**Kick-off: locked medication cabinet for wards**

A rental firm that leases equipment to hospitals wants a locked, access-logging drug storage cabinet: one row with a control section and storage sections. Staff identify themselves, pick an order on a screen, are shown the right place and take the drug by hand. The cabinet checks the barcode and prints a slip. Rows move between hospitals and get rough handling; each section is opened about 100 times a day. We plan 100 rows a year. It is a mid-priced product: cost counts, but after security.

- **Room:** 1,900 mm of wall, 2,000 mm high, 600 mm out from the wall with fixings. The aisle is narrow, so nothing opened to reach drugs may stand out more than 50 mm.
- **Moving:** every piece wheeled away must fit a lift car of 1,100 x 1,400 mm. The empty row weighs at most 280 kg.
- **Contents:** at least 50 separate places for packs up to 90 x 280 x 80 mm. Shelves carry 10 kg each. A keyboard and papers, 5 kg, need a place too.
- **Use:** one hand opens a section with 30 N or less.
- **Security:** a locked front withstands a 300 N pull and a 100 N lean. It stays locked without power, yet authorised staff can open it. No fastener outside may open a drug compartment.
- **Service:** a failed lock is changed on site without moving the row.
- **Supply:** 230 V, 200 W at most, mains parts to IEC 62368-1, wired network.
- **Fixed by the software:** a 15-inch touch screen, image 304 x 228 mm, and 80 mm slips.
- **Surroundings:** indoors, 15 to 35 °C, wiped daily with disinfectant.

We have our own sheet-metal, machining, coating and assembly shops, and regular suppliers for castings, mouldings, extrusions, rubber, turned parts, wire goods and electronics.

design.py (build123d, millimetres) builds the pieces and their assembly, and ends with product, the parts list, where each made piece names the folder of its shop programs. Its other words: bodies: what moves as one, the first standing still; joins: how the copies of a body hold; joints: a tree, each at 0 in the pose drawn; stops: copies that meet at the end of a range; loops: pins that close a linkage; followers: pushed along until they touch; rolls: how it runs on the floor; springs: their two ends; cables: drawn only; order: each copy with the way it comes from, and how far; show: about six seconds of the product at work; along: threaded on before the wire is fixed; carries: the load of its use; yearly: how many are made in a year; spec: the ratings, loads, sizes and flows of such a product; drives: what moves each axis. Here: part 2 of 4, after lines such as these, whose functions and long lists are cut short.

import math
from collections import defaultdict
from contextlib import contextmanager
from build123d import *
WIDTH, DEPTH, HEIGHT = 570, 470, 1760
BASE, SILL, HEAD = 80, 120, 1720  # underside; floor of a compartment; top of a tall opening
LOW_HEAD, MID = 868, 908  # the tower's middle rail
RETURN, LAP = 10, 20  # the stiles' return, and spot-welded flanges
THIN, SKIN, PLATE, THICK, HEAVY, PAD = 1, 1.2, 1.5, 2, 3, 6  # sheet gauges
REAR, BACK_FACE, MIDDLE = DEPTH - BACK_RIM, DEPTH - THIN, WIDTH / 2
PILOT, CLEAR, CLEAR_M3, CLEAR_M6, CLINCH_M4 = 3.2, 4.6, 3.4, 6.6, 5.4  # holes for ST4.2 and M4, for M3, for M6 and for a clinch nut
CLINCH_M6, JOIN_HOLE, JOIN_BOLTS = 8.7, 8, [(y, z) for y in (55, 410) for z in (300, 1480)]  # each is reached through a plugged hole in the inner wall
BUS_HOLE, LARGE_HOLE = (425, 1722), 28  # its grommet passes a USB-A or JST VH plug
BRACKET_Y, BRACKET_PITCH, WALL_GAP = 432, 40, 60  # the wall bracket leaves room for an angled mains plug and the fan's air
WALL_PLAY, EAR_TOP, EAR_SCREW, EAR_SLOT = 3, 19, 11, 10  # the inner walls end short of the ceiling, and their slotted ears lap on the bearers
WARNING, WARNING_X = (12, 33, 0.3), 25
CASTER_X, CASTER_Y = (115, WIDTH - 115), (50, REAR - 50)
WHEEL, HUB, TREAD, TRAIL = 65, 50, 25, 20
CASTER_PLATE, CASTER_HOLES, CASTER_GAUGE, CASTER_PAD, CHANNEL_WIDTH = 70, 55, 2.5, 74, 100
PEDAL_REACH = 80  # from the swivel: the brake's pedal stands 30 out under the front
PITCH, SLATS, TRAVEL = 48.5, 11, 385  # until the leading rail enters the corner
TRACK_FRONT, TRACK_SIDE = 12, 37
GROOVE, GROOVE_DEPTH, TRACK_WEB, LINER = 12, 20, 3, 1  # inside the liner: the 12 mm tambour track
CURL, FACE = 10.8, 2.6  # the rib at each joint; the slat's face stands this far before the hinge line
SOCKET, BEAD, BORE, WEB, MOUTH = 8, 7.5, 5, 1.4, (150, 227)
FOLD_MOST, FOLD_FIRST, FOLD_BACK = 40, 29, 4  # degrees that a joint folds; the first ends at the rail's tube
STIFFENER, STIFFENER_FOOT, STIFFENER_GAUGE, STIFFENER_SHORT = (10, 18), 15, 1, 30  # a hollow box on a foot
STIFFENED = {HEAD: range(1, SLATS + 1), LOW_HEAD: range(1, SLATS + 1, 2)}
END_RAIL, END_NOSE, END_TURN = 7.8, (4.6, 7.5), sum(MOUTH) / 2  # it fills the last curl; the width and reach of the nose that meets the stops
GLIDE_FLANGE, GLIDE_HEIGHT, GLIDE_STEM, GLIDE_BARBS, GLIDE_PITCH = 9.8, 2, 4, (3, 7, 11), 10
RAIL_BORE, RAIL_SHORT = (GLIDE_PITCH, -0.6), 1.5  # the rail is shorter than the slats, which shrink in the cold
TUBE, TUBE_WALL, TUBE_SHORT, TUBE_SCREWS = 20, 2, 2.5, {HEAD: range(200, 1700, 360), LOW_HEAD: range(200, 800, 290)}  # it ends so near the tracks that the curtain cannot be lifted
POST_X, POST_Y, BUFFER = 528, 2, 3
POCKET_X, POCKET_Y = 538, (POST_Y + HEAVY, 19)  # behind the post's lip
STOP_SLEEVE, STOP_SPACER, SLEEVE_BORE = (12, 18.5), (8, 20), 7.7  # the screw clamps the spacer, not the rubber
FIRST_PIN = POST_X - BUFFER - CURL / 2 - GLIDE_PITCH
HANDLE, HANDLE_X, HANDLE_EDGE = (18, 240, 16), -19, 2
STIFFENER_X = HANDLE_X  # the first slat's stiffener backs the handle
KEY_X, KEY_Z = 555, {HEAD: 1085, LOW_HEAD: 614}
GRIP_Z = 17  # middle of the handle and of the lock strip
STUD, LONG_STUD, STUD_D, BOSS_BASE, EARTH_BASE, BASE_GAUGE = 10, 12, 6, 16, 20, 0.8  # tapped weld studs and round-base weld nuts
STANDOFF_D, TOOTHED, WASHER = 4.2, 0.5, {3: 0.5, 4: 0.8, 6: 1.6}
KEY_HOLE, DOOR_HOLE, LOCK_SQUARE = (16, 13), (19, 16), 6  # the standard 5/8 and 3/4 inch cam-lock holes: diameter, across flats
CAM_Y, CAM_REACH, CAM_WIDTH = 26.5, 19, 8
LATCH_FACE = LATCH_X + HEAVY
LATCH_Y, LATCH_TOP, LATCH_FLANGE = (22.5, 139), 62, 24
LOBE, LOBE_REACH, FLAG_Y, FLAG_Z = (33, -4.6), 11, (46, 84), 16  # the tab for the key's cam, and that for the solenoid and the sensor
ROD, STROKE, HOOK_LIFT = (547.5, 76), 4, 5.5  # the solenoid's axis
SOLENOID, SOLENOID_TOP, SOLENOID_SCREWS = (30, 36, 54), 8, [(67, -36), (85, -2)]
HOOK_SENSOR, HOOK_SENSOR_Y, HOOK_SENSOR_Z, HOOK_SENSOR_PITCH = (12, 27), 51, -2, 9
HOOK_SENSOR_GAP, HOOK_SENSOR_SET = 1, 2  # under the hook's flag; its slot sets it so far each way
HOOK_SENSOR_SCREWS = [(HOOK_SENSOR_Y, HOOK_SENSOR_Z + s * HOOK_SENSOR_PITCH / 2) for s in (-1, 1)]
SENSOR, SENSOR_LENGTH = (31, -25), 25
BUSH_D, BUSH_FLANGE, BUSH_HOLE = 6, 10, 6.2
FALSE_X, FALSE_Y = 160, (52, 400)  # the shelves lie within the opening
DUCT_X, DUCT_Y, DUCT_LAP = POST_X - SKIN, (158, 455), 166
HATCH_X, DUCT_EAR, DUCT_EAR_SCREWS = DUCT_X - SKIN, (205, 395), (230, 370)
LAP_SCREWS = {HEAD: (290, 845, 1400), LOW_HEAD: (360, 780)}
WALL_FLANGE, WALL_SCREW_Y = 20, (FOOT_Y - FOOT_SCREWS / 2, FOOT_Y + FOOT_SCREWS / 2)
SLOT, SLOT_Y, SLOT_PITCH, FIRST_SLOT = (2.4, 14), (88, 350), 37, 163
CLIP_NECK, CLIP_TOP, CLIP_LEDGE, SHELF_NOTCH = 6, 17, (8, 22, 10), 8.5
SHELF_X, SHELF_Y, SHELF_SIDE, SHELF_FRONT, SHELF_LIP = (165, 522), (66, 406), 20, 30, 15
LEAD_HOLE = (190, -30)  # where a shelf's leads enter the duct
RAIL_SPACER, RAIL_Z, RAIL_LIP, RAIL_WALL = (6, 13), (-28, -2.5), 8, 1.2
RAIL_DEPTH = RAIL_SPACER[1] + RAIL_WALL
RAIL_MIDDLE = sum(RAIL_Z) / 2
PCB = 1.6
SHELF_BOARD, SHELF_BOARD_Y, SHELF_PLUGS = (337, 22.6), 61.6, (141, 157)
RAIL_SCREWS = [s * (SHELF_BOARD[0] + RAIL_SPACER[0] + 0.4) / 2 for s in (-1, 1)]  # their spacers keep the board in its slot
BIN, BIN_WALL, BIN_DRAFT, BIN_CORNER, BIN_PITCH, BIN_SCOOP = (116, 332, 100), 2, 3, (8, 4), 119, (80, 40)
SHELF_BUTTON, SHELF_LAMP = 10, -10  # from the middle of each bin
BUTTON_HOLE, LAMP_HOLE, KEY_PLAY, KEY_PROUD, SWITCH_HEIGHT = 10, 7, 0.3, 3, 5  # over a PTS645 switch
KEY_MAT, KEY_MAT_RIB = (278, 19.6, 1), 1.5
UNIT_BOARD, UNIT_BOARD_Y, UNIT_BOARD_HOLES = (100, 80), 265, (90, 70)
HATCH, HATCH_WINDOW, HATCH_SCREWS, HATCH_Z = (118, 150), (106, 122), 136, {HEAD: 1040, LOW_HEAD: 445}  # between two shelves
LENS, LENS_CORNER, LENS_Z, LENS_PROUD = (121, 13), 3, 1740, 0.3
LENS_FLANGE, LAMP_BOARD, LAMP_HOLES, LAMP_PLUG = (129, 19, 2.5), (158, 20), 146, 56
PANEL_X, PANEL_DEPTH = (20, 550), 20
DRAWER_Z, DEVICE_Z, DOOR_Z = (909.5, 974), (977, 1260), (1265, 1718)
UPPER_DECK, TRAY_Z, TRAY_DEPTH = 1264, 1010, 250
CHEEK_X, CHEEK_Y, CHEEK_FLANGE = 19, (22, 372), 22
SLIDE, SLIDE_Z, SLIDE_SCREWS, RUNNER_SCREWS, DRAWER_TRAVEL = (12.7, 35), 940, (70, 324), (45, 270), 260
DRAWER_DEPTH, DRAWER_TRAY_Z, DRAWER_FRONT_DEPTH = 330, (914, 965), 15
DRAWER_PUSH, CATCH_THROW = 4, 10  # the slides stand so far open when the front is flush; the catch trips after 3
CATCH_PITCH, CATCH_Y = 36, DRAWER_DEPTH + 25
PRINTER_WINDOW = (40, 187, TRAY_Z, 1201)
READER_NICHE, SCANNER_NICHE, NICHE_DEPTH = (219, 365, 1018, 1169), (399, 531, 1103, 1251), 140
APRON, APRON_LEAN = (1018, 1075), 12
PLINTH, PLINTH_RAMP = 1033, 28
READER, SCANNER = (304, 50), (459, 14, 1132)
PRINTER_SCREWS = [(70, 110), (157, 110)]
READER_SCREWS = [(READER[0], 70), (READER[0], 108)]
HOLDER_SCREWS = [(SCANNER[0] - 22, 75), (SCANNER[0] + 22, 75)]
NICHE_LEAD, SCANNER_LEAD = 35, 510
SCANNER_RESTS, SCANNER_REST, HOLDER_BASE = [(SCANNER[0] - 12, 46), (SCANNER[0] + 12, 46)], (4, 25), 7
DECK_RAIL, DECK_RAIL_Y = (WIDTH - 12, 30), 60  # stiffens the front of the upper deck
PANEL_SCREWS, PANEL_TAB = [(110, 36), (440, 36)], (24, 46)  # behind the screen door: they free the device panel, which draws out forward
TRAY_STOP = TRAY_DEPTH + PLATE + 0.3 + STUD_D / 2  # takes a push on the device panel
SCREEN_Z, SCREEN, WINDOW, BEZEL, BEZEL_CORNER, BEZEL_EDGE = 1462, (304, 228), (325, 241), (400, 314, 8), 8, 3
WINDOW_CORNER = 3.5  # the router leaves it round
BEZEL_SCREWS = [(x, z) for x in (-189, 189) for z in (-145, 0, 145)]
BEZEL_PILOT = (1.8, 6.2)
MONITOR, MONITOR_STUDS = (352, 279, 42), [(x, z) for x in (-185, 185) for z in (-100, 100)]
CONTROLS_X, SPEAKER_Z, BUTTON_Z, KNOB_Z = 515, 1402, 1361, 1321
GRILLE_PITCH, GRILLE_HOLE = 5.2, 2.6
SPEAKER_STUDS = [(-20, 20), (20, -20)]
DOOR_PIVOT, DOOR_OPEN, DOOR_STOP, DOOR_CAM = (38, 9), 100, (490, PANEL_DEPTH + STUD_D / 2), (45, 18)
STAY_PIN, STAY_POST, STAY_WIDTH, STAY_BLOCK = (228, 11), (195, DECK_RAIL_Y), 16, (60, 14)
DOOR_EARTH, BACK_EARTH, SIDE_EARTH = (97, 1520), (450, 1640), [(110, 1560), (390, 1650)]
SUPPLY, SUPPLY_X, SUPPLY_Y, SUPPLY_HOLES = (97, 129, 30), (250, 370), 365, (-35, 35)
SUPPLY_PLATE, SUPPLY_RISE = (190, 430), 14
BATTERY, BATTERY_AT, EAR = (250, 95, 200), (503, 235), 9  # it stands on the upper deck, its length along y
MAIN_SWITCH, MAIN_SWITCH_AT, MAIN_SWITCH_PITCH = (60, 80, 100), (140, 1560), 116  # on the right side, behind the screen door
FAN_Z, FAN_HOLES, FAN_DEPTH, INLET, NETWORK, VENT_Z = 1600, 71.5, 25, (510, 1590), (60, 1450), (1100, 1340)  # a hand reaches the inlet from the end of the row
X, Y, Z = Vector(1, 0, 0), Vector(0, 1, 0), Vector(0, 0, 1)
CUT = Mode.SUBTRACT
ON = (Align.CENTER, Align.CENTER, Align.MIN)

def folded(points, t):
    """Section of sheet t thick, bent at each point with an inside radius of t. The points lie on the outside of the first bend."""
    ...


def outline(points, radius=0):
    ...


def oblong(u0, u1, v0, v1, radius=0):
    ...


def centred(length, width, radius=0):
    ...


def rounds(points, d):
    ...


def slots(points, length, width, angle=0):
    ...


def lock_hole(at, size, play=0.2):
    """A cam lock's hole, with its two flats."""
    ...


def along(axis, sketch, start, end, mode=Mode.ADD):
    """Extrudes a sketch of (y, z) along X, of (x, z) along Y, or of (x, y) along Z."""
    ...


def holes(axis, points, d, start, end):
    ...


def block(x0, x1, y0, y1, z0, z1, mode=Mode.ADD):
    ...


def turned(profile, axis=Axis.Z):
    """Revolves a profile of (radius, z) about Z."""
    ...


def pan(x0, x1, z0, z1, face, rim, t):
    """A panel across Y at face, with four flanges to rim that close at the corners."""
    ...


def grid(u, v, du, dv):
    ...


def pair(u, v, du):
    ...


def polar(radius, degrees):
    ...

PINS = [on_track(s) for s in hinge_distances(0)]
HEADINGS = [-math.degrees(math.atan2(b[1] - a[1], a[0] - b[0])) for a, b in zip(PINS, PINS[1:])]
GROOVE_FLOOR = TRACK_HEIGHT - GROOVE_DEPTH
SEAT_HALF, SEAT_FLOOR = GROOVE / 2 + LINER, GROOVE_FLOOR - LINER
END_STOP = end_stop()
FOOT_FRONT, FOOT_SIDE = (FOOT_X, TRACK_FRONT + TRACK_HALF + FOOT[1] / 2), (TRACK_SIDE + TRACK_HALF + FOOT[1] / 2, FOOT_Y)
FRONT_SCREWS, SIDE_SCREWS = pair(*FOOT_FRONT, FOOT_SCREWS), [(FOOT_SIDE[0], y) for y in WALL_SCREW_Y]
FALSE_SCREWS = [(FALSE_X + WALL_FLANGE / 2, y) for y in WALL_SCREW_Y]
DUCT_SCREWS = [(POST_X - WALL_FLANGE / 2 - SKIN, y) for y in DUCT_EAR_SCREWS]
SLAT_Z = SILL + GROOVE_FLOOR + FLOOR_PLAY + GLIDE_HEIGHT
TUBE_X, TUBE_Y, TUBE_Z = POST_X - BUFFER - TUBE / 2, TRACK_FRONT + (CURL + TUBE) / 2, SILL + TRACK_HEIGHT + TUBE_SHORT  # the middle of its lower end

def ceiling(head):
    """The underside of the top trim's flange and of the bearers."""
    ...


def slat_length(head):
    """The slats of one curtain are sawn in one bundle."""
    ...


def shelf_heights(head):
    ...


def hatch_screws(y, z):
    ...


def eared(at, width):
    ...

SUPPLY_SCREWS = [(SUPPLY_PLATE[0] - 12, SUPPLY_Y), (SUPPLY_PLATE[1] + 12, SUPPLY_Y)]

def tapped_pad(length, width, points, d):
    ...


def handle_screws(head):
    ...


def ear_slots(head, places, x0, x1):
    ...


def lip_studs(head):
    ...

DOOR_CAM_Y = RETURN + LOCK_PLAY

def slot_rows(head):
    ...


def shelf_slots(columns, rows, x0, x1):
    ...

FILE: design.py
def false_wall(head):
    """Hides the open curtain."""
    (y0, y1), x, top = FALSE_Y, FALSE_X - SKIN, ceiling(head)
    with BuildPart() as part:
        along(Y, folded([(FALSE_X + WALL_FLANGE, SILL), (x, SILL), (x, top + EAR_TOP)], SKIN), y0 + 2 * SKIN, y1 - 2 * SKIN)
        along(Z, folded([(FALSE_X - 10, y0), (FALSE_X, y0), (FALSE_X, y1), (FALSE_X - 10, y1)], SKIN), SILL + 8, top - WALL_PLAY)
        holes(Z, FALSE_SCREWS, CLEAR, SILL, SILL + SKIN)
        ear_slots(head, WALL_SCREW_Y, x, FALSE_X)
        shelf_slots(SLOT_Y, slot_rows(head), x, FALSE_X)
    return part.part


def duct_wall(head):
    """Covers the unit board and the wiring."""
    (y0, y1), top = DUCT_Y, ceiling(head)
    with BuildPart() as part:
        along(Y, folded([(POST_X - WALL_FLANGE, SILL), (POST_X, SILL), (POST_X, top - WALL_PLAY)], SKIN), *DUCT_EAR)
        along(Z, folded([(DUCT_X, y0), (DUCT_X, y1), (DUCT_X + 12, y1)], SKIN), SILL + 4, top - WALL_PLAY)
        block(DUCT_X, POST_X, *DUCT_EAR, top - WALL_PLAY, top + EAR_TOP)
        holes(Z, DUCT_SCREWS, CLEAR, SILL, SILL + SKIN)
        ear_slots(head, DUCT_EAR_SCREWS, DUCT_X, POST_X)
        holes(X, [(DUCT_LAP, z) for z in LAP_SCREWS[head]], CLEAR, DUCT_X, POST_X)
        holes(X, [(LEAD_HOLE[0], z + LEAD_HOLE[1]) for z in shelf_heights(head)] + JOIN_BOLTS[2:] * (head == HEAD), LARGE_HOLE, DUCT_X, POST_X)
        along(X, Pos(UNIT_BOARD_Y, HATCH_Z[head]) * centred(*HATCH_WINDOW, 3), DUCT_X, POST_X, CUT)
        holes(X, hatch_screws(UNIT_BOARD_Y, HATCH_Z[head]), 2.7, DUCT_X, POST_X)
        shelf_slots(SLOT_Y[1:], slot_rows(head), DUCT_X, POST_X)
    return part.part


def make_tall_false_wall():
    return false_wall(HEAD)


def make_short_false_wall():
    return false_wall(LOW_HEAD)


def make_tall_duct_wall():
    return duct_wall(HEAD)


def make_short_duct_wall():
    return duct_wall(LOW_HEAD)


def make_hatch():
    """Carries the unit board."""
    with BuildPart() as part:
        extrude(centred(*HATCH, 4), SKIN, dir=Z)
        holes(Z, grid(0, 0, *UNIT_BOARD_HOLES), STANDOFF_D, 0, SKIN)
        holes(Z, hatch_screws(0, 0), 4, 0, SKIN)
    return part.part


# A clip's origin is on the wall's face, at the foot of its slot.
CLIP_OUTLINE = [(CLIP_LEDGE[0], CLIP_TOP - 5), (CLIP_LEDGE[0], CLIP_NECK), (-6, CLIP_NECK), (-6, -6), (-SKIN - 0.8, -6), (-SKIN - 0.8, 0), (0.8, 0), (0.8, -3), (0, -6), (0, -14), (4, -14),
                (CLIP_LEDGE[1], 4), (CLIP_LEDGE[1], CLIP_TOP - 5)]
CLIP_CORNER = 0.75


def make_shelf_clip():
    near, far, width = CLIP_LEDGE
    with BuildPart() as part:
        extrude(outline(CLIP_OUTLINE, CLIP_CORNER), PLATE, dir=Z)
        along(X, folded([(CLIP_NECK + 2, 0), (CLIP_TOP, 0), (CLIP_TOP, width)], PLATE), near, far)
        fillet(part.edges().filter_by(Axis.Y).group_by(Axis.Z)[-1], CLIP_CORNER)
    return part.part


SHELF_MIDDLE = sum(SHELF_X) / 2
BIN_X = [-BIN_PITCH, 0, BIN_PITCH]


def make_shelf():
    """Its top lies at z = 0."""
    (x0, x1), (y0, y1) = SHELF_X, SHELF_Y
    with BuildPart() as part:
        along(Y, folded([(x0, -SHELF_SIDE), (x0, 0), (x1, 0), (x1, -SHELF_SIDE)], THIN), y0 + 2 * THIN, y1 - 2 * THIN)
        along(X, folded([(y0 + 10, -SHELF_FRONT), (y0, -SHELF_FRONT), (y0, 0), (y1 - THIN, 0), (y1 - THIN, SHELF_LIP)], THIN), x0 + 2 * THIN, x1 - 2 * THIN)
        for y in SLOT_Y:
            block(x0, x1, y - SLOT[0] / 2, y + SLOT[0] / 2, -SHELF_SIDE, SHELF_NOTCH - SHELF_SIDE, CUT)
        holes(Y, [(SHELF_MIDDLE + x, RAIL_MIDDLE) for x in RAIL_SCREWS], 2.2, y0, y0 + THIN)
        along(Y, oblong(SHELF_MIDDLE + SHELF_PLUGS[0] - 9, SHELF_MIDDLE + SHELF_PLUGS[1] + 9, RAIL_MIDDLE - 6, RAIL_MIDDLE + 6, 2), y0, y0 + THIN, CUT)
    return part.part


def light_rail_section():
    (z0, z1), w, y1 = RAIL_Z, RAIL_WALL, SHELF_Y[0]
    y0, near, far = y1 - RAIL_DEPTH, SHELF_BOARD_Y - PCB - 0.15, SHELF_BOARD_Y + 0.15
    ribs = [(near - w, 0), (near - w, 1.5), (near, 1.5), (near, 0), (far, 0), (far, 1.5), (far + w, 1.5), (far + w, 0)]  # the board's slot
    return outline([(y0, z0), (y1, z0), (y1, z0 + w), *[(y, z0 + w + h) for y, h in ribs[::-1]], (y0 + w, z0 + w), (y0 + w, z1 - w), *[(y, z1 - w - h) for y, h in ribs],
                    (y1, z1 - w), (y1, RAIL_LIP), (y1 - w, RAIL_LIP), (y1 - w, z1), (y0, z1)])


RAIL_LENGTH = SHELF_X[1] - SHELF_X[0]
RAIL_HOLES = [(x, 3.2) for x in RAIL_SCREWS] + [(x + SHELF_BUTTON, BUTTON_HOLE) for x in BIN_X] + [(x + SHELF_LAMP, LAMP_HOLE) for x in BIN_X]  # place, diameter


def make_light_rail():
    front = SHELF_Y[0] - RAIL_DEPTH
    with BuildPart() as part:
        along(X, light_rail_section(), -RAIL_LENGTH / 2, RAIL_LENGTH / 2)
        for x, d in RAIL_HOLES:
            holes(Y, [(x, RAIL_MIDDLE)], d, front, front + RAIL_WALL)
    return part.part


KEY_ROOM = SHELF_BOARD_Y - PCB - (SHELF_Y[0] - RAIL_SPACER[1])  # from the inside of the rail's face to the board


def make_key_mat():
    """Clear silicone behind the rail's face, which lies at z = 0: for each bin a key, and a dome that shows its lamp to all sides. It seals the holes, and its ribs bear on the board."""
    (length, width, web), top, dome = KEY_MAT, RAIL_WALL + KEY_PROUD, LAMP_HOLE / 2 - KEY_PLAY
    keys, lamps = ([(x + aside, 0) for x in BIN_X] for aside in (SHELF_BUTTON, SHELF_LAMP))
    with BuildPart() as part:
        along(Z, rounds(keys, BUTTON_HOLE - 2 * KEY_PLAY), 0, top)
        fillet(part.edges().group_by(Axis.Z)[-1], 1)
        along(Z, rounds(lamps, 2 * dome), 0, RAIL_WALL)
        with Locations(*[(x, y, RAIL_WALL) for x, y in lamps]):
            Sphere(dome, arc_size1=0, align=ON)
        along(Z, centred(length, width), -web, 0)
        for y in (-width / 2, width / 2 - KEY_MAT_RIB):
            block(-length / 2, length / 2, y, y + KEY_MAT_RIB, 0.1 - KEY_ROOM, -web)
        along(Z, rounds(keys, 4), SWITCH_HEIGHT + 0.3 - KEY_ROOM, -web)  # presses the switch
    return part.part


def tapered(width, length, radius, floor_radius, z0, z1):
    """A drafted block of the bin: width and length are those at the rim."""
    sections = []
    for z in (z0, z1):
        less = (BIN[2] - z) * math.tan(math.radians(BIN_DRAFT))
        sections.append(Pos(0, 0, z) * oblong(less - width / 2, width / 2 - less, less - length / 2, length / 2 - less, radius).face())
    solid = Solid.make_loft([s.outer_wire() for s in sections], ruled=True)
    return solid.fillet(floor_radius, solid.edges().group_by(Axis.Z)[0])


def make_bin():
    (width, length, height), (scoop, drop), w = BIN, BIN_SCOOP, BIN_WALL
    with BuildPart() as part:
        add(tapered(width, length, *BIN_CORNER, 0, height))
        add(tapered(width - 2 * w, length - 2 * w, *(radius - w for radius in BIN_CORNER), w, height + 1), mode=CUT)
        along(Y, outline([(-scoop / 2 - 10, height + 20), (-scoop / 2 + 10, height - drop), (scoop / 2 - 10, height - drop), (scoop / 2 + 10, height + 20)], 8), -length / 2 - 1, -length / 2 + 10, CUT)
    return part.part


def board(size, mounting):
    with BuildPart() as part:
        extrude(oblong(-size[0] / 2, size[0] / 2, -size[1] / 2, size[1] / 2), PCB, dir=Z)
        if mounting:
            holes(Z, mounting, 3.2, 0, PCB)
    return part.part


def make_shelf_board():
    return board(SHELF_BOARD, [])


def make_unit_board():
    return board(UNIT_BOARD, grid(0, 0, *UNIT_BOARD_HOLES))


def make_lamp_board():
    return board(LAMP_BOARD, pair(0, 0, LAMP_HOLES))


def make_lens():
    with BuildPart() as part:
        extrude(centred(*LENS_FLANGE[:2], 2 * LENS_CORNER), LENS_FLANGE[2], dir=-Z)
        extrude(centred(*LENS, LENS_CORNER), SKIN + LENS_PROUD, dir=Z)
    return part.part


# ---------------------------------------------------------------- console
CHEEK_MIDDLE, TRAY_X = sum(CHEEK_Y) / 2, CHEEK_X + 14
CHEEK_NUTS = [(y - CHEEK_MIDDLE, SLIDE_Z) for y in SLIDE_SCREWS]


def make_cheek():
    """Carries a drawer slide and the device tray. Its origin is at the middle of its length, so that it serves both sides."""
    half, top, reach = (CHEEK_Y[1] - CHEEK_Y[0]) / 2, TRAY_Z - PLATE, CHEEK_X + CHEEK_FLANGE
    with BuildPart() as part:
        along(Y, folded([(reach, MID), (CHEEK_X, MID), (CHEEK_X, top), (reach, top)], THICK), -half, half)
        holes(X, CHEEK_NUTS, CLINCH_M4, CHEEK_X, CHEEK_X + THICK)
    return part.part


def make_drawer_front():
    with BuildPart() as part:
        pan(*PANEL_X, *DRAWER_Z, 0, DRAWER_FRONT_DEPTH, SKIN)
    return part.part


DRAWER_X = CHEEK_X + THICK + SLIDE[0]


def make_drawer_tray():
    (z0, z1), x0, x1 = DRAWER_TRAY_Z, DRAWER_X, WIDTH - DRAWER_X
    with BuildPart() as part:
        along(Y, folded([(x0, z1), (x0, z0), (x1, z0), (x1, z1)], THIN), SKIN, DRAWER_DEPTH - 2 * THIN)
        along(X, folded([(SKIN, z0), (DRAWER_DEPTH, z0), (DRAWER_DEPTH, z1)], THIN), x0 + 2 * THIN, x1 - 2 * THIN)
        holes(X, [(y, SLIDE_Z) for y in RUNNER_SCREWS], CLEAR, x0, x1)
    return part.part


def make_device_panel():
    (x0, x1), (z0, z1) = SCANNER_NICHE[:2], APRON
    with BuildPart() as part:
        pan(*PANEL_X, *DEVICE_Z, 0, PANEL_DEPTH, SKIN)
        for window in (PRINTER_WINDOW, READER_NICHE, SCANNER_NICHE):
            along(Y, oblong(*window, 0.6), 0, SKIN, CUT)
        along(Y, oblong(x0, x1, z0 - 2, z1), 0, SKIN, CUT)
        along(Z, oblong(DOOR_PIVOT[0] - 6, DOOR_PIVOT[0] + 6, 4.4, 2 * PANEL_DEPTH, 2), DEVICE_Z[1] - SKIN, DEVICE_Z[1], CUT)  # passes the pivot's nut
        for x, _ in PANEL_SCREWS:
            block(x - PANEL_TAB[0] / 2, x + PANEL_TAB[0] / 2, PANEL_DEPTH, PANEL_TAB[1], DEVICE_Z[1] - SKIN, DEVICE_Z[1])
        holes(Z, PANEL_SCREWS, CLINCH_M4, DEVICE_Z[1] - SKIN, DEVICE_Z[1])
        lean = polar(z1 - z0 - SKIN, 90 - APRON_LEAN)
        along(X, folded([(0, z0 - 5), (0, z0), (lean[0], z0 + lean[1])], SKIN), x0 + SKIN, x1 - SKIN)  # the sunk apron under the scanner
    return part.part


def make_device_tray():
    x0, x1 = PANEL_X[0] + 4, PANEL_X[1] - 4
    with BuildPart() as part:
        along(X, folded([(SKIN, TRAY_Z - 25), (SKIN, TRAY_Z), (TRAY_DEPTH, TRAY_Z), (TRAY_DEPTH, TRAY_Z + LAP)], PLATE), x0, x1)
        holes(Z, PRINTER_SCREWS, CLEAR, TRAY_Z - PLATE, TRAY_Z)
        holes(Z, [*READER_SCREWS, *HOLDER_SCREWS], 12, TRAY_Z - PLATE, TRAY_Z)  # for the driver
    return part.part


def niche(window, floor_holes, d, lead_x):
    x0, x1, z0, z1 = window
    with BuildPart() as part:
        pan(x0 - SKIN, x1 + SKIN, z0 - SKIN, z1 + SKIN, NICHE_DEPTH + SKIN, SKIN, SKIN)
        holes(Z, floor_holes, d, z0 - SKIN, z0)
        holes(Y, [(lead_x, z0 + NICHE_LEAD)], LARGE_HOLE, NICHE_DEPTH, NICHE_DEPTH + SKIN)
    return part.part


def make_reader_niche():
    return niche(READER_NICHE, READER_SCREWS, 12, READER[0])


def make_scanner_niche():
    return niche(SCANNER_NICHE, HOLDER_SCREWS, CLEAR, SCANNER_LEAD)


def make_reader_plinth():
    x0, x1, z0, _ = READER_NICHE
    with BuildPart() as part:
        along(X, folded([(2, z0 + SKIN), (PLINTH_RAMP, PLINTH), (NICHE_DEPTH - 2, PLINTH)], SKIN), x0, x1)
        holes(Z, READER_SCREWS, CLEAR, PLINTH - SKIN, PLINTH)
    return part.part


def make_screen_door():
    grille = [(CONTROLS_X + i * GRILLE_PITCH, SPEAKER_Z + j * GRILLE_PITCH) for i in range(-3, 4) for j in range(-3, 4) if i * i + j * j <= 10]
    with BuildPart() as part:
        pan(*PANEL_X, *DOOR_Z, 0, PANEL_DEPTH, SKIN)
        along(Y, oblong(MIDDLE - WINDOW[0] / 2 - 1, MIDDLE + WINDOW[0] / 2 + 1, SCREEN_Z - WINDOW[1] / 2 - 1, SCREEN_Z + WINDOW[1] / 2 + 1, 2), 0, SKIN, CUT)
        holes(Y, [(MIDDLE + x, SCREEN_Z + z) for x, z in BEZEL_SCREWS], 2.6, 0, SKIN)
        holes(Y, grille, GRILLE_HOLE, 0, SKIN)
        holes(Y, [(CONTROLS_X, BUTTON_Z)], 16.2, 0, SKIN)
        along(Y, lock_hole((CONTROLS_X, KNOB_Z), DOOR_HOLE), 0, SKIN, CUT)
        block(PANEL_X[1] - SKIN, PANEL_X[1], RETURN - 1, PANEL_DEPTH, KNOB_Z - DOOR_CAM[0] + 5, KNOB_Z + DOOR_CAM[1] / 2 + 2, CUT)  # the cam swings through, behind the stile
        holes(Z, [DOOR_PIVOT], BUSH_HOLE, *DOOR_Z)
    return part.part


def make_bezel():
    width, height, thick = BEZEL
    with BuildPart() as part:
        extrude(oblong(-width / 2, width / 2, -height / 2, height / 2, BEZEL_CORNER), thick, dir=Z)
        fillet(part.edges().group_by(Axis.Z)[-1], BEZEL_EDGE)
        along(Z, oblong(-WINDOW[0] / 2, WINDOW[0] / 2, -WINDOW[1] / 2, WINDOW[1] / 2, WINDOW_CORNER), 0, thick, CUT)
        holes(Z, BEZEL_SCREWS, BEZEL_PILOT[0], 0, BEZEL_PILOT[1])
    return part.part


def stay_reach(degrees):
    """From the door's pin to the post on the deck, with the door open so far."""
    pin = Vector(*DOOR_PIVOT) + (Vector(*STAY_PIN) - Vector(*DOOR_PIVOT)).rotate(Axis.Z, -degrees)
    return (Vector(*STAY_POST) - pin).length


def make_stay():
    near, far, half = stay_reach(0) - 4, stay_reach(DOOR_OPEN), STAY_WIDTH / 2
    with BuildPart() as part:
        extrude(slots([(far / 2, 0)], far + 2 * half, STAY_WIDTH), PLATE, dir=Z)
        holes(Z, [(0, 0)], BUSH_HOLE, 0, PLATE)
        along(Z, slots([((near + far) / 2, 0)], far - near + BUSH_HOLE, BUSH_HOLE), 0, PLATE, CUT)
    return part.part


def make_stay_block():
    return tapped_pad(*STAY_BLOCK, [(0, 0)], 4)


SUPPLY_FIXINGS = [(x, SUPPLY_Y + y) for x in SUPPLY_X for y in SUPPLY_HOLES]


def make_supply_plate():
    (x0, x1), low, high = SUPPLY_PLATE, UPPER_DECK, UPPER_DECK + SUPPLY_RISE - SKIN
    with BuildPart() as part:
        along(Y, folded([(x0 - 22, low), (x0, low), (x0, high), (x1, high), (x1, low), (x1 + 22, low)], SKIN), SUPPLY_Y - 60, SUPPLY_Y + 60)
        holes(Z, SUPPLY_SCREWS, CLEAR, low, low + SKIN)
        holes(Z, SUPPLY_FIXINGS, CLEAR_M3, high, high + SKIN)
    return part.part


# ---------------------------------------------------------------- standard parts
def screw(d, length, head, height, crown, point=0):
    """Pan or button head without its recess; the shank points to -z."""
    tip = [(0.1 * d, -length), (d / 2, 0.8 * d - length)] if point else [(0.38 * d, -length), (d / 2, 0.12 * d - length)]
    with BuildPart() as part:
        turned([(0, -length), *tip, (d / 2, 0), (head / 2, 0), (head / 2, height * (0.55 if height > 0.6 * d else 0.2)), (crown / 2, height), (0, height)])
    return part.part


def hexagon(across):
    with BuildSketch() as sketch:
        RegularPolygon(across / 2, 6, major_radius=False)
    return sketch.sketch


def bolt(d, length, across, height):
    with BuildPart() as part:
        extrude(hexagon(across), height, dir=Z)
        along(Z, rounds([(0, 0)], d), 0, -length)
    return part.part


def nut(d, across, height):
    with BuildPart() as part:
        extrude(hexagon(across), height, dir=Z)
        holes(Z, [(0, 0)], d, 0, height)
    return part.part


def ring(profile):
    with BuildPart() as part:
        turned(profile)
    return part.part


def washer(bore, d, height):
    return ring([(bore / 2, 0), (d / 2, 0), (d / 2, height), (bore / 2, height)])


def clinch_nut(d, shank, body, height):
    return ring([(d / 2, -0.9), (shank / 2, -0.9), (shank / 2, 0), (body / 2, 0), (body / 2, height), (d / 2, height)])


def weld_stud(length):
    return ring([(0, 0), (STUD_D / 2, 0), (STUD_D / 2, length), (1.5, length), (1.5, length - 7), (0, length - 7)])


def on_weld_base(d, profile):
    return ring([(0, 0), (d / 2, 0), (d / 2, BASE_GAUGE), *profile])


def make_glide():
    """Its barbs are 5.6 across, and are drawn bent to the bore."""
    flange, stem, barb = GLIDE_FLANGE / 2, GLIDE_STEM / 2, BORE / 2 + 0.04
    barbs = [p for z in GLIDE_BARBS for p in ((stem, z), (barb, z), (barb, z + 1.5), (stem, z + 3))]
    return ring([(0, 0), (flange - 0.5, 0), (flange, 0.5), (flange, GLIDE_HEIGHT), (stem, GLIDE_HEIGHT), *barbs, (0, barbs[-1][1])])


def grommet(wall):
    r = LARGE_HOLE / 2
    return ring([(r - 2, -1.5), (r - 0.3, -1.5), (r + 0.7, 0), (r, 0), (r, wall), (r + 1.2, wall), (r + 1.2, wall + 1.5), (r - 2, wall + 1.5)])


def make_blanking_plug():
    r = LARGE_HOLE / 2
    return ring([(r - 2, -PLATE - 1.5), (r - 0.3, -PLATE - 1.5), (r + 0.7, -PLATE), (r, -PLATE), (r, 0), (r + 2, 0), (r + 2, 1.5), (0, 1.5), (0, 0), (r - 2, 0)])

# ---------------------------------------------------------------- bought units
def make_caster_plate():
    under = BASE - CASTER_GAUGE
    with BuildPart() as part:
        along(Z, oblong(-CASTER_PLATE / 2, CASTER_PLATE / 2, -CASTER_PLATE / 2, CASTER_PLATE / 2, 6), under, BASE)
        turned([(0, under), (22, under), (22, 73), (5, 73), (5, 66.9), (9, 66.9), (9, 65), (0, 65)])  # ball race and kingpin
        holes(Z, grid(0, 0, CASTER_HOLES, CASTER_HOLES), CLEAR_M6, under, BASE)
    return part.part


def make_caster_fork():
    inner, axle, nose = TREAD / 2 + 2, (-TRAIL, WHEEL / 2), -TRAIL - 8
    with BuildPart() as part:
        turned([(5.1, 67), (23, 67), (23.5, 70), (22, 72.9), (5.1, 72.9)])
        turned([(21, 67), (23, 67), (23, 50), (21, 50)])  # the horn's skirt
        block(-inner, inner, nose, 0, 50, 67, CUT)
        block(-inner - 2, inner + 2, nose, -12, 67, 69)
        for x in (-inner - 2, inner):
            along(X, outline([(nose, 68), (16, 68), (16, 49), (7 - TRAIL, 25), (-7 - TRAIL, 25)], 3), x, x + 2)
        for s in (-1, 1):
            along(X, slots([(-8, 54)], 26, 9, 65), s * (inner + 2), s * (inner + 3.5))  # the rib that is pressed into each leg
            along(X, rounds([axle], 11), s * (inner + 2), s * (inner + 4.5))  # the axle's riveted heads
        along(X, rounds([axle], 8), -inner - 2, inner + 2)
    return part.part


def make_braked_caster_fork():
    """With the brake's pedal, which is shown released."""
    half = TREAD / 2 + 4
    with BuildPart() as part:
        add(make_caster_fork())
        along(X, outline([(-14, 67), (-50, 67), (-PEDAL_REACH, 58), (-PEDAL_REACH, 60), (-50, 69), (-14, 69)]), -half, half)
    return part.part


TYRE_KEY = [(HUB / 2, -4), (HUB / 2 + 2, -4), (HUB / 2 + 2, 4), (HUB / 2, 4)]


def make_caster_hub():
    half = TREAD / 2
    return ring([(4.1, -half - 1.8), (8, -half - 1.8), (8, 3 - half), (HUB / 2 - 4, 3 - half), (HUB / 2 - 3, -half), (HUB / 2, -half), *TYRE_KEY,
                 (HUB / 2, half), (HUB / 2 - 3, half), (HUB / 2 - 4, half - 3), (8, half - 3), (8, half + 1.8), (4.1, half + 1.8)])


def make_caster_tyre():
    with BuildPart() as part:
        Cylinder(WHEEL / 2, TREAD)
        fillet(part.edges().filter_by(GeomType.CIRCLE), 4)
        Cylinder(HUB / 2, TREAD, mode=CUT)
        revolve(Plane.XZ * outline(TYRE_KEY), Axis.Z, mode=CUT)
    return part.part


def lock_barrel(head, size, proud, length):
    """The panel's face is at z = 0."""
    bore = size[1] - 3.8
    with BuildPart() as part:
        turned([(0, 0), (head / 2, 0), (head / 2, proud - 1.5), (head / 2 - 1.5, proud), (0, proud)])
        along(Z, lock_hole((0, 0), size, 0), 0, 4.1 - length)
        holes(Z, [(0, 0)], bore, -length, proud)
        holes(Z, [(0, 0)], bore + 2, proud - 2, proud)
    return part.part


def lock_plug(size, proud, length, cam_gauge):
    r = size[1] / 2 - 2
    with BuildPart() as part:
        turned([(0, proud), (r + 1, proud), (r + 1, proud - 1.9), (r, proud - 1.9), (r, 4 - length), (r + 1.5, 4 - length), (r + 1.5, -length), (0, -length)])
        block(-LOCK_SQUARE / 2, LOCK_SQUARE / 2, -LOCK_SQUARE / 2, LOCK_SQUARE / 2, -length - cam_gauge + 0.1, -length)
        block(-1, 1, 1.5 - r, r - 1.5, proud - 8, proud, CUT)  # keyway
        holes(Z, [(0, 0)], 4, -length - cam_gauge, 7 - length)
    return part.part


KEY_LOCK, DOOR_LOCK = (KEY_HOLE, 3, CAM_Y + STUD + PLATE, THICK), (DOOR_HOLE, 14, DOOR_CAM_Y, HEAVY)  # its hole; proud of the panel; from the panel to the cam; the cam


def make_solenoid():
    (thick, width, height), top = SOLENOID, SOLENOID_TOP
    with BuildPart() as part:
        along(Z, oblong(ROD[0] - thick / 2, ROD[0] + thick / 2, ROD[1] - width / 2, ROD[1] + width / 2, 2), top - height, top)
        holes(Z, [ROD], 7.2, top - 12, top)
        holes(Z, [ROD], 10.2, top - height + 4, top - 12)
        holes(X, SOLENOID_SCREWS, 3, LATCH_FACE, LATCH_FACE + 5)
    return part.part


def make_plunger():
    bottom, shoulder = SOLENOID_TOP - SOLENOID[2] + 4, SOLENOID_TOP - 12 - STROKE
    return ring([(0, bottom), (5, bottom), (5, shoulder), (3.5, shoulder), (3.5, FLAG_Z), (1.5, FLAG_Z), (1.5, LATCH_TOP), (0, LATCH_TOP)])


def make_hook_sensor():
    """The hook's flag is 1 above it when locked, and 4.2 while the hook lies on the strike's crest."""
    (size, length), top = HOOK_SENSOR, FLAG_Z - HOOK_SENSOR_GAP
    with BuildPart() as part:
        block(LATCH_FACE, LATCH_FACE + size, HOOK_SENSOR_Y - size / 2, HOOK_SENSOR_Y + size / 2, top - length, top)
        holes(X, HOOK_SENSOR_SCREWS, 3, LATCH_FACE, LATCH_FACE + size)
    return part.part


def make_slide_track():
    """Its origin is at the middle of its length and height, on the face that is screwed on."""
    half, h = (CHEEK_Y[1] - CHEEK_Y[0]) / 2, SLIDE[1] / 2
    with BuildPart() as part:
        along(Y, outline([(0, -h), (10, -h), (10, 4 - h), (8.8, 4 - h), (8.8, 1.2 - h), (1.2, 1.2 - h), (1.2, h - 1.2), (8.8, h - 1.2), (8.8, h - 4), (10, h - 4), (10, h), (0, h)]), -half, half)
        for z in (-14, 8):
            block(1.2, 3.8, -half, 2 - half, z, z + 6)  # out stop
        block(1.2, 8, half - 2, half, -6, 6)  # closed stop
        holes(X, [(y - CHEEK_MIDDLE - DRAWER_PUSH, 0) for y in SLIDE_SCREWS], CLEAR, 0, 1.2)
    return part.part


def make_slide_runner():
    half, h, stroke = (CHEEK_Y[1] - CHEEK_Y[0]) / 2, SLIDE[1] / 2 - 1.3, DRAWER_PUSH + DRAWER_TRAVEL
    with BuildPart() as part:
        along(Y, outline([(4, -h), (8.7, -h), (8.7, -12), (SLIDE[0], -12), (SLIDE[0], 12), (8.7, 12), (8.7, h), (4, h)]), -half, half - 2)
        for z in (-14, 8):
            block(1.5, 4, 2 - half + stroke, 4 - half + stroke, z, z + 6)
        holes(X, [(y - CHEEK_MIDDLE, 0) for y in SLIDE_SCREWS], 10, 4, SLIDE[0])
        holes(X, [(y - CHEEK_MIDDLE, 0) for y in RUNNER_SCREWS], 4, 4, SLIDE[0])
    return part.part


CATCH_AXIS, CATCH_BORE = (0, 14), 10


def make_push_catch():
    with BuildPart() as part:
        block(-26, 26, -12, 12, 0, 2)
        block(-9, 9, -15, 30, 0, 22)
        holes(Y, [CATCH_AXIS], CATCH_BORE + 0.3, -15, 10 + DRAWER_PUSH)
        holes(Z, pair(0, 0, CATCH_PITCH), CLEAR, 0, 2)
    return part.part


def make_catch_plunger():
    with BuildPart() as part:
        along(Y, rounds([CATCH_AXIS], CATCH_BORE), DRAWER_DEPTH - CATCH_Y, 10)
    return part.part


def make_keyboard():
    with BuildPart() as part:
        along(Z, oblong(-150, 150, -62, 62, 6), 0, 14)
        with Locations((0, 0, 14)), GridLocations(19, 19, 15, 5):
            Box(16, 16, 5, align=ON)
    return part.part


def make_printer():
    x0, x1, z0, z1 = PRINTER_WINDOW
    with BuildPart() as part:
        along(X, oblong(8, 208, z0, z1 - 2, 5), x0 + 2, x1 - 2)
        block(x0, x1, 7, 9.5, z1 - 30, z1 - 29, CUT)  # seam of the roll cover
        along(X, outline([(10, z1 - 12), (-6, z1 - 15), (-6, z1 - 52), (10, z1 - 57)], 2), x0 + 8, x1 - 21)  # paper outlet
        block(x0 + 39, x1 - 23, -7, 30, z1 - 43, z1 - 36, CUT)
        block(x0 + 39, x1 - 23, -7, -3, z1 - 23, z1 - 20, CUT)
        along(X, oblong(-8, 12, z1 - 90, z1 - 44, 2), x0 + 7, x0 + 30)  # cover lever
        along(Y, rounds([(x0 + 14, z0 + 87)], 14), 6.5, 9)  # feed button
        holes(Y, [(x0 + 12, z0 + 49 + 9 * i) for i in range(3)], 3, 8, 11)  # lamps
        holes(Z, PRINTER_SCREWS, 4, z0, z0 + 8)
    return part.part


def make_reader():
    x, y = READER
    with BuildPart() as part:
        along(Y, outline([(x - 29, PLINTH), (x + 29, PLINTH), (x + 25, PLINTH + 46), (x - 25, PLINTH + 46)]), y, y + 75)
        fillet(part.edges().filter_by(Axis.Y).group_by(Axis.Z)[-1], 9)
        block(x - 23, x + 23, y, y + 10, PLINTH + 3, PLINTH + 38, CUT)
        holes(Z, READER_SCREWS, 4, PLINTH, PLINTH + 8)
    return part.part


def make_reader_window():
    x, y = READER
    with BuildPart() as part:
        block(x - 23, x + 23, y + 0.5, y + 10, PLINTH + 3, PLINTH + 38)
        along(Y, oblong(x - 11, x + 11, PLINTH + 16, PLINTH + 36, 7), y, y + 8, CUT)  # finger rest
    return part.part


SCANNER_TILT = 50
SCANNER_HEAD = [(0, 61, 30), (20, 65, 42), (48, 66, 54), (70, 57, 49), (84, 38, 34), (91, 12, 11)]  # along the head, wide, thick
SCANNER_AXIS = Plane(SCANNER, x_dir=X, z_dir=(0, *polar(1, SCANNER_TILT)))
SCANNER_GRIP = Plane(SCANNER_AXIS.origin + SCANNER_AXIS.z_dir * 66, x_dir=X, z_dir=(0, *polar(1, -SCANNER_TILT)))


def make_scanner():
    with BuildPart() as part:
        for s, wide, thick in SCANNER_HEAD:
            with BuildSketch(SCANNER_AXIS.offset(s)):
                Ellipse(wide / 2, thick / 2)
        loft()
        extrude(SCANNER_GRIP * rounds([(0, 0)], 30), 78, dir=SCANNER_GRIP.z_dir)
        crown = Plane(SCANNER_AXIS.origin, x_dir=X, z_dir=SCANNER_AXIS.y_dir * math.copysign(1, SCANNER_AXIS.y_dir.Z))
        extrude(crown * slots([(0, 38)], 30, 7), 27, dir=crown.z_dir)  # badge
        extrude(crown * slots([(0, 68)], 20, 13), 26.5, dir=crown.z_dir)  # good-read lamp
    return part.part


def make_scanner_window():
    with BuildPart() as part:
        with BuildSketch(SCANNER_AXIS):
            Ellipse(SCANNER_HEAD[0][1] / 2, SCANNER_HEAD[0][2] / 2)
        extrude(amount=-3)
    return part.part


def make_scanner_holder():
    x, floor = SCANNER[0], SCANNER_NICHE[2]
    with BuildPart() as part:
        along(Z, oblong(x - 34, x + 34, 38, 132, 6), floor, floor + HOLDER_BASE)
        along(X, outline([(72, floor + HOLDER_BASE), (130, floor + HOLDER_BASE), (130, floor + 28), (92, floor + 66), (72, floor + 44)], 3), x - 32, x + 32)
        add(make_scanner(), mode=CUT)
        holes(Z, HOLDER_SCREWS, 4, floor, floor + 6.5)
    return part.part


def make_monitor():
    """Its face lies at z = 0 against the door, and its body below."""
    width, height, depth = MONITOR
    with BuildPart() as part:
        block(-width / 2, width / 2, -height / 2, height / 2, -depth, 0)
        block(-SCREEN[0] / 2 - 1.5, SCREEN[0] / 2 + 1.5, -SCREEN[1] / 2 - 1.5, SCREEN[1] / 2 + 1.5, -2, 0, CUT)
        for x, z in MONITOR_STUDS:
            block(x - 10, x + 10, z - 10, z + 10, -STUD - PLATE, -STUD)
        holes(Z, MONITOR_STUDS, CLEAR_M3, -STUD - PLATE, -STUD)
    return part.part


def make_touch_glass():
    with BuildPart() as part:
        block(-SCREEN[0] / 2, SCREEN[0] / 2, -SCREEN[1] / 2, SCREEN[1] / 2, -2, 0)
    return part.part


def make_speaker():
    with BuildPart() as part:
        turned([(19, 0), (20, 0), (20, -STUD - PLATE), (11, -16), (11, -24), (0, -24), (0, -8), (6, -8)])
        along(Z, oblong(-25, 25, -25, 25, 4), -STUD - PLATE, -STUD)
        holes(Z, SPEAKER_STUDS, CLEAR_M3, -STUD - PLATE, -STUD)
    return part.part


def make_power_button():
    with BuildPart() as part:
        turned([(0, -26), (8, -26), (8, 0), (10, 0), (10, 2), (9, 3), (6.5, 3), (6.5, 2), (5.5, 2), (5.5, 4), (0, 4)])
        holes(Z, [polar(10, a) for a in range(0, 360, 90)], 3.6, 0.5, 3)  # notches for the key that tightens it
    return part.part


MAIN_SWITCH_BACK = WIDTH - SKIN - STUD
MAIN_SWITCH_SCREWS = [(MAIN_SWITCH_AT[0], MAIN_SWITCH_AT[1] + s * MAIN_SWITCH_PITCH / 2) for s in (-1, 1)]


def make_main_switch():
    """Its knob faces the screen door."""
    (width, depth, height), (y, z), x1 = MAIN_SWITCH, MAIN_SWITCH_AT, MAIN_SWITCH_BACK
    x, front = x1 - width / 2, y - depth / 2
    with BuildPart() as part:
        along(X, Pos(y, z) * centred(depth, height, 4), x1 - width, x1)
        along(X, Pos(y, z) * centred(20, MAIN_SWITCH_PITCH + 14, 3), x1 - PLATE, x1)
        holes(X, MAIN_SWITCH_SCREWS, CLEAR_M3, x1 - PLATE, x1)
        along(Y, rounds([(x, z)], 44), front, front - 6)
        along(Y, slots([(x, z)], 44, 10, 90), front - 6, front - 20)
    return part.part


def cased(size, fins=0):
    """A case that stands on z = 0, with a fixing ear at each side."""
    width, depth, height = size
    with BuildPart() as part:
        Box(*size, align=ON)
        block(-width / 2 - 2 * EAR, width / 2 + 2 * EAR, -depth / 3, depth / 3, 0, THICK)
        holes(Z, eared((0, 0), width), CLEAR, 0, THICK)
        if fins:
            with Locations((0, 0, height - 10)), GridLocations(width / fins, 1, fins - 1, 1):
                Box(width / fins / 2, depth, 10, align=ON, mode=CUT)
    return part.part


def make_supply():
    width, depth, height = SUPPLY
    with BuildPart() as part:
        Box(*SUPPLY, align=ON)
        block(-width / 2 + 6, width / 2 - 6, -depth / 2, 14 - depth / 2, height - 8, height, CUT)  # over the terminals
        holes(Z, [(0, y) for y in SUPPLY_HOLES], 3, 0, 6)
    return part.part


def make_fan():
    with BuildPart() as part:
        along(Z, oblong(-40, 40, -40, 40, 4), 0, FAN_DEPTH)
        holes(Z, [(0, 0)], 76, 0, FAN_DEPTH)
        along(Z, rounds([(0, 0)], 32), 0, 23)
        with Locations((0, 0, 11)), PolarLocations(26, 7):
            Box(22, 20, 1.2, rotation=(40, 0, 0))
        with PolarLocations(27, 4):
            Box(24, 3, 2, align=ON)
        holes(Z, grid(0, 0, FAN_HOLES, FAN_HOLES), 4.4, 0, FAN_DEPTH)  # the standard 80 mm fan, for M4
    return part.part


def panel_socket(width, height, depth, screws, mouth):
    """Screwed on from behind the panel, which lies below z = 0."""
    with BuildPart() as part:
        Box(width, height, depth, align=ON)
        block(-screws / 2 - 6, screws / 2 + 6, -7, 7, 0, 10)
        block(-mouth[0] / 2, mouth[0] / 2, -mouth[1] / 2, mouth[1] / 2, 0, 15, CUT)
        holes(Z, pair(0, 0, screws), 3.3, 0, 10)
    return part.part


def make_warning_plate():
    with BuildPart() as part:
        extrude(oblong(-WARNING[0] / 2, WARNING[0] / 2, -WARNING[1] / 2, WARNING[1] / 2, 1), WARNING[2], dir=Z)
    return part.part


# ---------------------------------------------------------------- where each copy goes, in the order of assembly
PLACES, BODIES, JOINS, ORDER = defaultdict(list), defaultdict(list, frame=[]), [], [[]]
JOINTS, FOLLOWERS, STOPS, LOOPS, SPRINGS, DRIVES, CABLES, WHEELS = ([] for _ in range(8))
UNITS = [("left", HEAD), ("middle", HEAD), ("tower", LOW_HEAD)]
OUT = Y * 520  # out through the open back


def at(x, y, z, axis=Z, turn=0):
    """A place whose z lies along axis; its x stays level."""
    return Location(Plane((x, y, z), x_dir=Z.cross(axis) if axis.X else X, z_dir=axis)) * Rot(0, 0, turn)


def way_in(moves):
    if len(moves) > 1:
        return {"path": [list(m) for m in moves]}
    return {"from": list(moves[0].normalized()), "travel": moves[0].length} if moves else {}


def new(piece, place, body="frame"):
    PLACES[piece].append(place)
    BODIES[body].append(name := f"{piece}-{len(PLACES[piece])}")
    return name


def step(names, *moves):
    ORDER[-1].append({"put": names, **way_in(moves)})
    return names


def join(names, to, how):
    JOINS.extend([name, to, how] for name in names)


@contextmanager
def aside(name, *moves, pushed=None):
    """What is put inside this block is built on the bench, and then comes in as one, while some copies may be pushed off their places."""
    ORDER.append([])
    yield
    steps = ORDER.pop()
    ORDER[-1] += [{"group": name, "steps": steps}, {"put": ["@" + name], **way_in(moves), **({"aside": pushed} if pushed else {})}]


class Unit:
    """One of the three cabinets, and the fitting of pieces to it."""

    def __init__(self, index):
        self.name, self.head = UNITS[index]
        self.index, self.origin, self.tower = index, Vector(index * WIDTH, 0, 0), self.head == LOW_HEAD
        self.size, self.key, self.top = "Short" if self.tower else "Tall", KEY_Z[self.head], ceiling(self.head)
        self.cheeks, self.door_stops = [], []

    def point(self, *p):
        return list(self.origin + Vector(*p))

    def new(self, piece, place=Location(), body="frame"):
        return new(piece, Location(self.origin) * place, body)

    def put(self, piece, place, *moves, body="frame"):
        return step([self.new(piece, place, body)], *moves)[0]

    def many(self, piece, points, axis, body="frame", travel=25, base=Location(), then=()):
        """Screws, nuts and studs, which come in along their axis."""
        way = (base * Pos(axis)).position - base.position
        return step([self.new(piece, base * at(*p, axis), body) for p in points], way * travel, *then)

    def earth(self, studs, axis, body="frame"):
        for piece, rise in (("Toothed washer", BASE_GAUGE), ("Earth nut", BASE_GAUGE + TOOTHED)):
            self.many(piece, [Vector(p) + axis * rise for p in studs], axis, body)

    def joint(self, name, kind, on, moves, point, axis, **more):
        JOINTS.append({"name": name, "type": kind, "on": on, "moves": moves, "at": self.point(*point), "axis": list(axis), **more})
        return name

    def cable(self, d, finish, *points, moving=("frame", 0)):
        """A cable along straight runs, bent to 3.3 diameters. The first so many points lie on a moving body."""
        p, through = [self.origin + Vector(*q) for q in points], []
        ways = [(b - a).normalized() for a, b in zip(p, p[1:])]
        for k, corner in enumerate(p):
            before, after = ways[max(k - 1, 0)], ways[min(k, len(ways) - 1)]
            lead = 3.3 * d * math.tan(math.radians(before.get_angle(after)) / 2)
            body = moving[0] if k < moving[1] else "frame"
            through += [[body, list(corner + way * (s * lead)), list(way)] for s, way in ((-1, before), (1, after))][:2 if lead > 0.01 else 1]
        CABLES.append({"d": d, "finish": finish, "through": through})

    def leads(self, *points, **more):
        """Two single cores, side by side, which end level."""
        for s, finish in ((-0.85, "red plastic"), (0.85, "black plastic")):
            shift = Vector(s, s, s)
            run = [Vector(p) + shift for p in points]
            for end, inner in ((0, 1), (-1, -2)):
                run[end] -= shift.project_to_line(run[end] - run[inner])
            self.cable(1.6, finish, *run, **more)


def level(points, z):
    return [(x, y, z) for x, y in points]


def facing(points, y):
    return [(x, y, z) for x, z in points]


def sideways(points, x, rise=0):
    return [(x, y, z + rise) for y, z in points]


def weld_shell(u):
    """Spot and MIG welded from the left side outward, then powder coated."""
    home = Location()
    left = u.put(("End side", "Left side", "Tower left side")[u.index], home)
    if u.index:
        join(u.many("Clinch nut M6", sideways(JOIN_BOLTS, SKIN), X), left, "press")
    if u.tower:
        join(u.many("Earth stud", sideways(SIDE_EARTH[:1], SKIN), X), left, "weld")
    bearer = u.put("Bearer", at(0, 0, u.top), X * 100)
    with aside(u.name + " base", X * 100):
        floor = u.put("Floor deck", home)
        for n, x in enumerate(CASTER_X, 1):
            with aside(f"{u.name} channel {n}", -Z * 60):
                channel = u.put("Caster channel", at(x, 0, 0))
                join(u.many("Caster pad", [(x, y, BASE + HEAVY) for y in CASTER_Y], Z, travel=50), channel, "weld")
            join([channel], floor, "weld")
    with aside(u.name + " roof", X * 100):
        u.roof = u.put("Roof", home)
        join(u.many("Clinch nut M6", level(pair(MIDDLE, BRACKET_Y, BRACKET_PITCH), HEIGHT - SKIN), -Z), u.roof, "press")
        join(u.many("Weld boss", facing(pair(MIDDLE, LENS_Z, LAMP_HOLES), SKIN), Y, travel=50), u.roof, "weld")
        if u.tower:
            join(u.many("Clinch nut M4", level([DOOR_PIVOT], HEAD + SKIN), Z, travel=10), u.roof, "press")
            u.door_stops += u.many("Weld stud", level([DOOR_STOP], HEAD), -Z)
            join(u.door_stops, u.roof, "weld")
    across = [floor, u.roof]
    if u.tower:
        with aside("middle deck", X * 100):
            across.append(u.put("Middle deck", home))
            for n, (x, place) in enumerate(((TRAY_X, at(0, CHEEK_MIDDLE, 0)), (WIDTH - TRAY_X, at(WIDTH, CHEEK_MIDDLE, 0, turn=180))), 1):
                with aside(f"cheek {n}", Z * 60):
                    cheek = u.put("Cheek", place)
                    join(u.many("Clinch nut M4", sideways(CHEEK_NUTS, CHEEK_X), -X, base=place), cheek, "press")
                    join(u.many("Weld stud", [(x, TRAY_STOP, TRAY_Z - PLATE)], Z), cheek, "weld")
                join([cheek], across[-1], "weld")
                u.cheeks.append(cheek)
        with aside("upper deck", X * 100):
            across.append(u.put("Upper deck", home))
            u.door_stops += u.many("Weld stud", level([DOOR_STOP], UPPER_DECK), Z)
            join([u.door_stops[-1], u.put("Deck rail", at(MIDDLE, DECK_RAIL_Y, UPPER_DECK), Z * 25)], across[-1], "weld")
            join(u.many("Clinch nut M4", level([DOOR_PIVOT], UPPER_DECK - THICK), -Z), across[-1], "press")
    join([bearer, *across], left, "weld")
    u.jamb = u.put(u.size + " jamb", home, X * 60)
    join([u.jamb], left, "weld")
    with aside(u.name + " right side", X * 100):
        right = u.put("Tower right side" if u.tower else "Right side", home)
        with aside(u.name + " lip", -X * 60):
            lip_copy = u.put(u.size + " lip", home)
            join(u.many("Lip stud", facing(lip_studs(u.head), POCKET_Y[0]), Y), lip_copy, "weld")
        join([lip_copy], right, "weld")  # in a jig, from behind: TIG stitches of leg 1.2, 20 long at both ends and every 100, between the post's ears
        join([u.put("Duct bearer", at(0, 0, u.top), -X * 60)], right, "weld")
        if u.tower:
            join(u.many("Earth stud", sideways(SIDE_EARTH[1:], WIDTH - SKIN), -X) + u.many("Weld boss", sideways(MAIN_SWITCH_SCREWS, WIDTH - SKIN), -X), right, "weld")
    join(across, right, "weld")


def fit_casters(u):
    for n, (x, y) in enumerate((x, y) for y in CASTER_Y for x in CASTER_X):
        fork, wheel, axle = f"{u.name} fork {n + 1}", f"{u.name} wheel {n + 1}", (x, y - TRAIL, WHEEL / 2)
        kind = "Braked caster" if y == CASTER_Y[0] else "Caster"
        *_, tyre = step([u.new(kind + " plate", at(x, y, 0)), u.new(kind + " fork", at(x, y, 0), fork), u.new(kind + " hub", at(*axle, X), wheel), u.new(kind + " tyre", at(*axle, X), wheel)], -Z * 40)
        u.many("Bolt M6x12", level(grid(x, y, CASTER_HOLES, CASTER_HOLES), BASE - CASTER_GAUGE), -Z, travel=90)
        u.joint(f"{u.name} swivel {n + 1}", "hinge", "frame", fork, (x, y, 70), Z)
        WHEELS.append([u.joint(wheel, "hinge", fork, wheel, axle, X), tyre])


def bolt_to_neighbour(u):
    """Joins a finished cabinet to the one on its right. On site this is done through the open shutter."""
    u.many("Washer M6", sideways(JOIN_BOLTS, WIDTH - SKIN), -X, travel=70)
    u.many("Bolt M6x12", sideways(JOIN_BOLTS, WIDTH - SKIN - WASHER[6]), -X, travel=70)
    u.many("Blanking plug", sideways(JOIN_BOLTS[:2], POST_X) + sideways(JOIN_BOLTS[2:], DUCT_X), -X)
    u.put("Double grommet", at(WIDTH - SKIN, *BUS_HOLE, X), X * 25)


def fit_lamp(u):
    join([u.put("Lens", at(MIDDLE, SKIN, LENS_Z, -Y), Y * 60, -Z * 60, OUT)], u.roof, "glue")
    u.put("Lamp board", at(MIDDLE, SKIN + STUD + PCB, LENS_Z, -Y), Y * 60, -Z * 60, OUT)
    u.many("Screw M3x6", facing(pair(MIDDLE, LENS_Z, LAMP_HOLES), SKIN + STUD + PCB), Y, travel=50, then=[-Z * 60, OUT])


def track_with_feet(u, which, z, foot_z, *moves):
    """Gives the liner and the stop's sleeve."""
    up = Z if z == SILL else -Z
    with aside(f"{u.name} {which.lower()} track", *moves):
        name = u.put(which + " track", at(0, 0, z))
        join([u.put("Track foot", at(*FOOT_FRONT, foot_z), Y * 40), u.put("Track foot", at(*FOOT_SIDE, foot_z, turn=90), X * 40)], name, "weld")
        join(u.many("Clinch nut M4", level([END_STOP], z + up.Z * (SEAT_FLOOR - TRACK_WEB)), -up), name, "press")
        lining = u.put(which + " liner", at(0, 0, z), up * 40)
        join([lining], name, "snap")
        spacer = u.many("Stop spacer", level([END_STOP], z + up.Z * SEAT_FLOOR), up)[0]
        buffer = u.many("Stop sleeve", level([END_STOP], z + up.Z * GROOVE_FLOOR), up)[0]
        join([buffer], spacer, "press")
        u.many("Button screw M4x25", level([END_STOP], z + up.Z * (SEAT_FLOOR + STOP_SPACER[1])), up, travel=35)  # with thread lock
    return lining, buffer


def fit_shutter(u):
    """A jig holds the two tracks while they go in. For repair the tracks stay: with shelves, handle, strike and stops off, the curtain runs out of their rear ends into the compartment."""
    u.rail_body, length, u.slide = u.name + " rail", slat_length(u.head), u.name + " shutter"
    with aside(u.name + " curtain", OUT):
        u.rail = u.put(u.size + " leading rail", at(*PINS[0], SLAT_Z), body=u.rail_body)
        u.tube = u.put(u.size + " rail tube", at(TUBE_X, TUBE_Y, TUBE_Z), Y * 40, body=u.rail_body)
        join([u.tube], u.rail, "glue")  # bonded over its whole length, and screwed
        u.many("Screw M3x25", [(FIRST_PIN + GLIDE_PITCH, TUBE_Y + TUBE / 2, z) for z in TUBE_SCREWS[u.head]], Y, u.rail_body, 40)
        join([u.put("Magnet", at(TUBE_X + TUBE / 2, SENSOR[0], u.key + SENSOR[1], -X), X * 20, body=u.rail_body)], u.tube, "glue")
        glides = [u.new("Glide", at(FIRST_PIN + RAIL_BORE[0], TRACK_FRONT + RAIL_BORE[1], SLAT_Z - GLIDE_HEIGHT), u.rail_body)]
        caps, slats, on, heading = [], [], u.rail_body, 0
        u.joint(u.slide, "slide", "frame", on, (*PINS[0], u.key), -X, range=[0, TRAVEL], after={u.name + " latch": STROKE})
        for n, (pin, turn) in enumerate(zip(PINS, HEADINGS), 1):
            body, place, fold = f"{u.name} slat {n}", at(*pin, SLAT_Z, turn=turn), turn - heading
            slats.append(u.put(u.size + (" handle slat" if n == 1 else " slat"), place, Z * (length + 20), body=body))
            glides.append(u.new("Glide", at(*pin, SLAT_Z - GLIDE_HEIGHT), body))
            caps.append(u.new("Glide", at(*pin, SLAT_Z + length + GLIDE_HEIGHT, -Z), body))  # the two heads keep the joint from slipping lengthwise
            seat = place * at(STIFFENER_X, WEB - FACE, STIFFENER_SHORT)
            if n == 1:
                u.put(u.size + " handle stiffener", seat, Z * (length + 20), body=body)
                u.handle = u.put("Handle", place * at(HANDLE_X, -FACE, u.key + GRIP_Z - SLAT_Z, -Y), -Y * 30, body=body)
                u.many("Handle screw", facing(handle_screws(u.head), WEB - FACE + STIFFENER_GAUGE), Y, body, 40, place)
            elif n in STIFFENED[u.head]:
                join([u.put(u.size + " stiffener", seat, Z * (length + 20), body=body)], slats[-1], "glue")  # at its lower end only, so that the slat can grow
            u.joint(body, "hinge", on, body, (*pin, u.key), Z, range=[-(FOLD_FIRST if n == 1 else FOLD_MOST) - fold, FOLD_BACK - fold])
            on, heading = body, turn
        end = u.put(u.size + " end rail", place * at(-PITCH, 0, 0, turn=END_TURN), Z * (length + 20), body=body)
        join([end], slats[-1], "glue")  # at its lower end only
        for glide, carried in zip(step(glides[:1], -Z * 25) + step(glides[1:], -Z * 25) + step(caps, Z * 25), [u.rail, *slats, *slats]):
            join([glide], carried, "press")
        bottom, buffer = track_with_feet(u, "Bottom", SILL, SILL, -Z * 40)
        track_with_feet(u, "Top", u.top, u.top - HEAVY, Z * 40)
    FOLLOWERS.extend({"joint": f"{u.name} slat {n}", "between": [name, bottom], "pushed": True} for n, name in enumerate(slats, 1))
    STOPS.append({"joint": u.slide, "at": TRAVEL, "between": [end, buffer]})
    u.many("Sheet screw", level([*FRONT_SCREWS, *SIDE_SCREWS], SILL + HEAVY), Z, travel=60, then=[OUT])
    u.many("Sheet screw", level(SIDE_SCREWS, u.top - HEAVY), -Z, travel=60, then=[OUT])
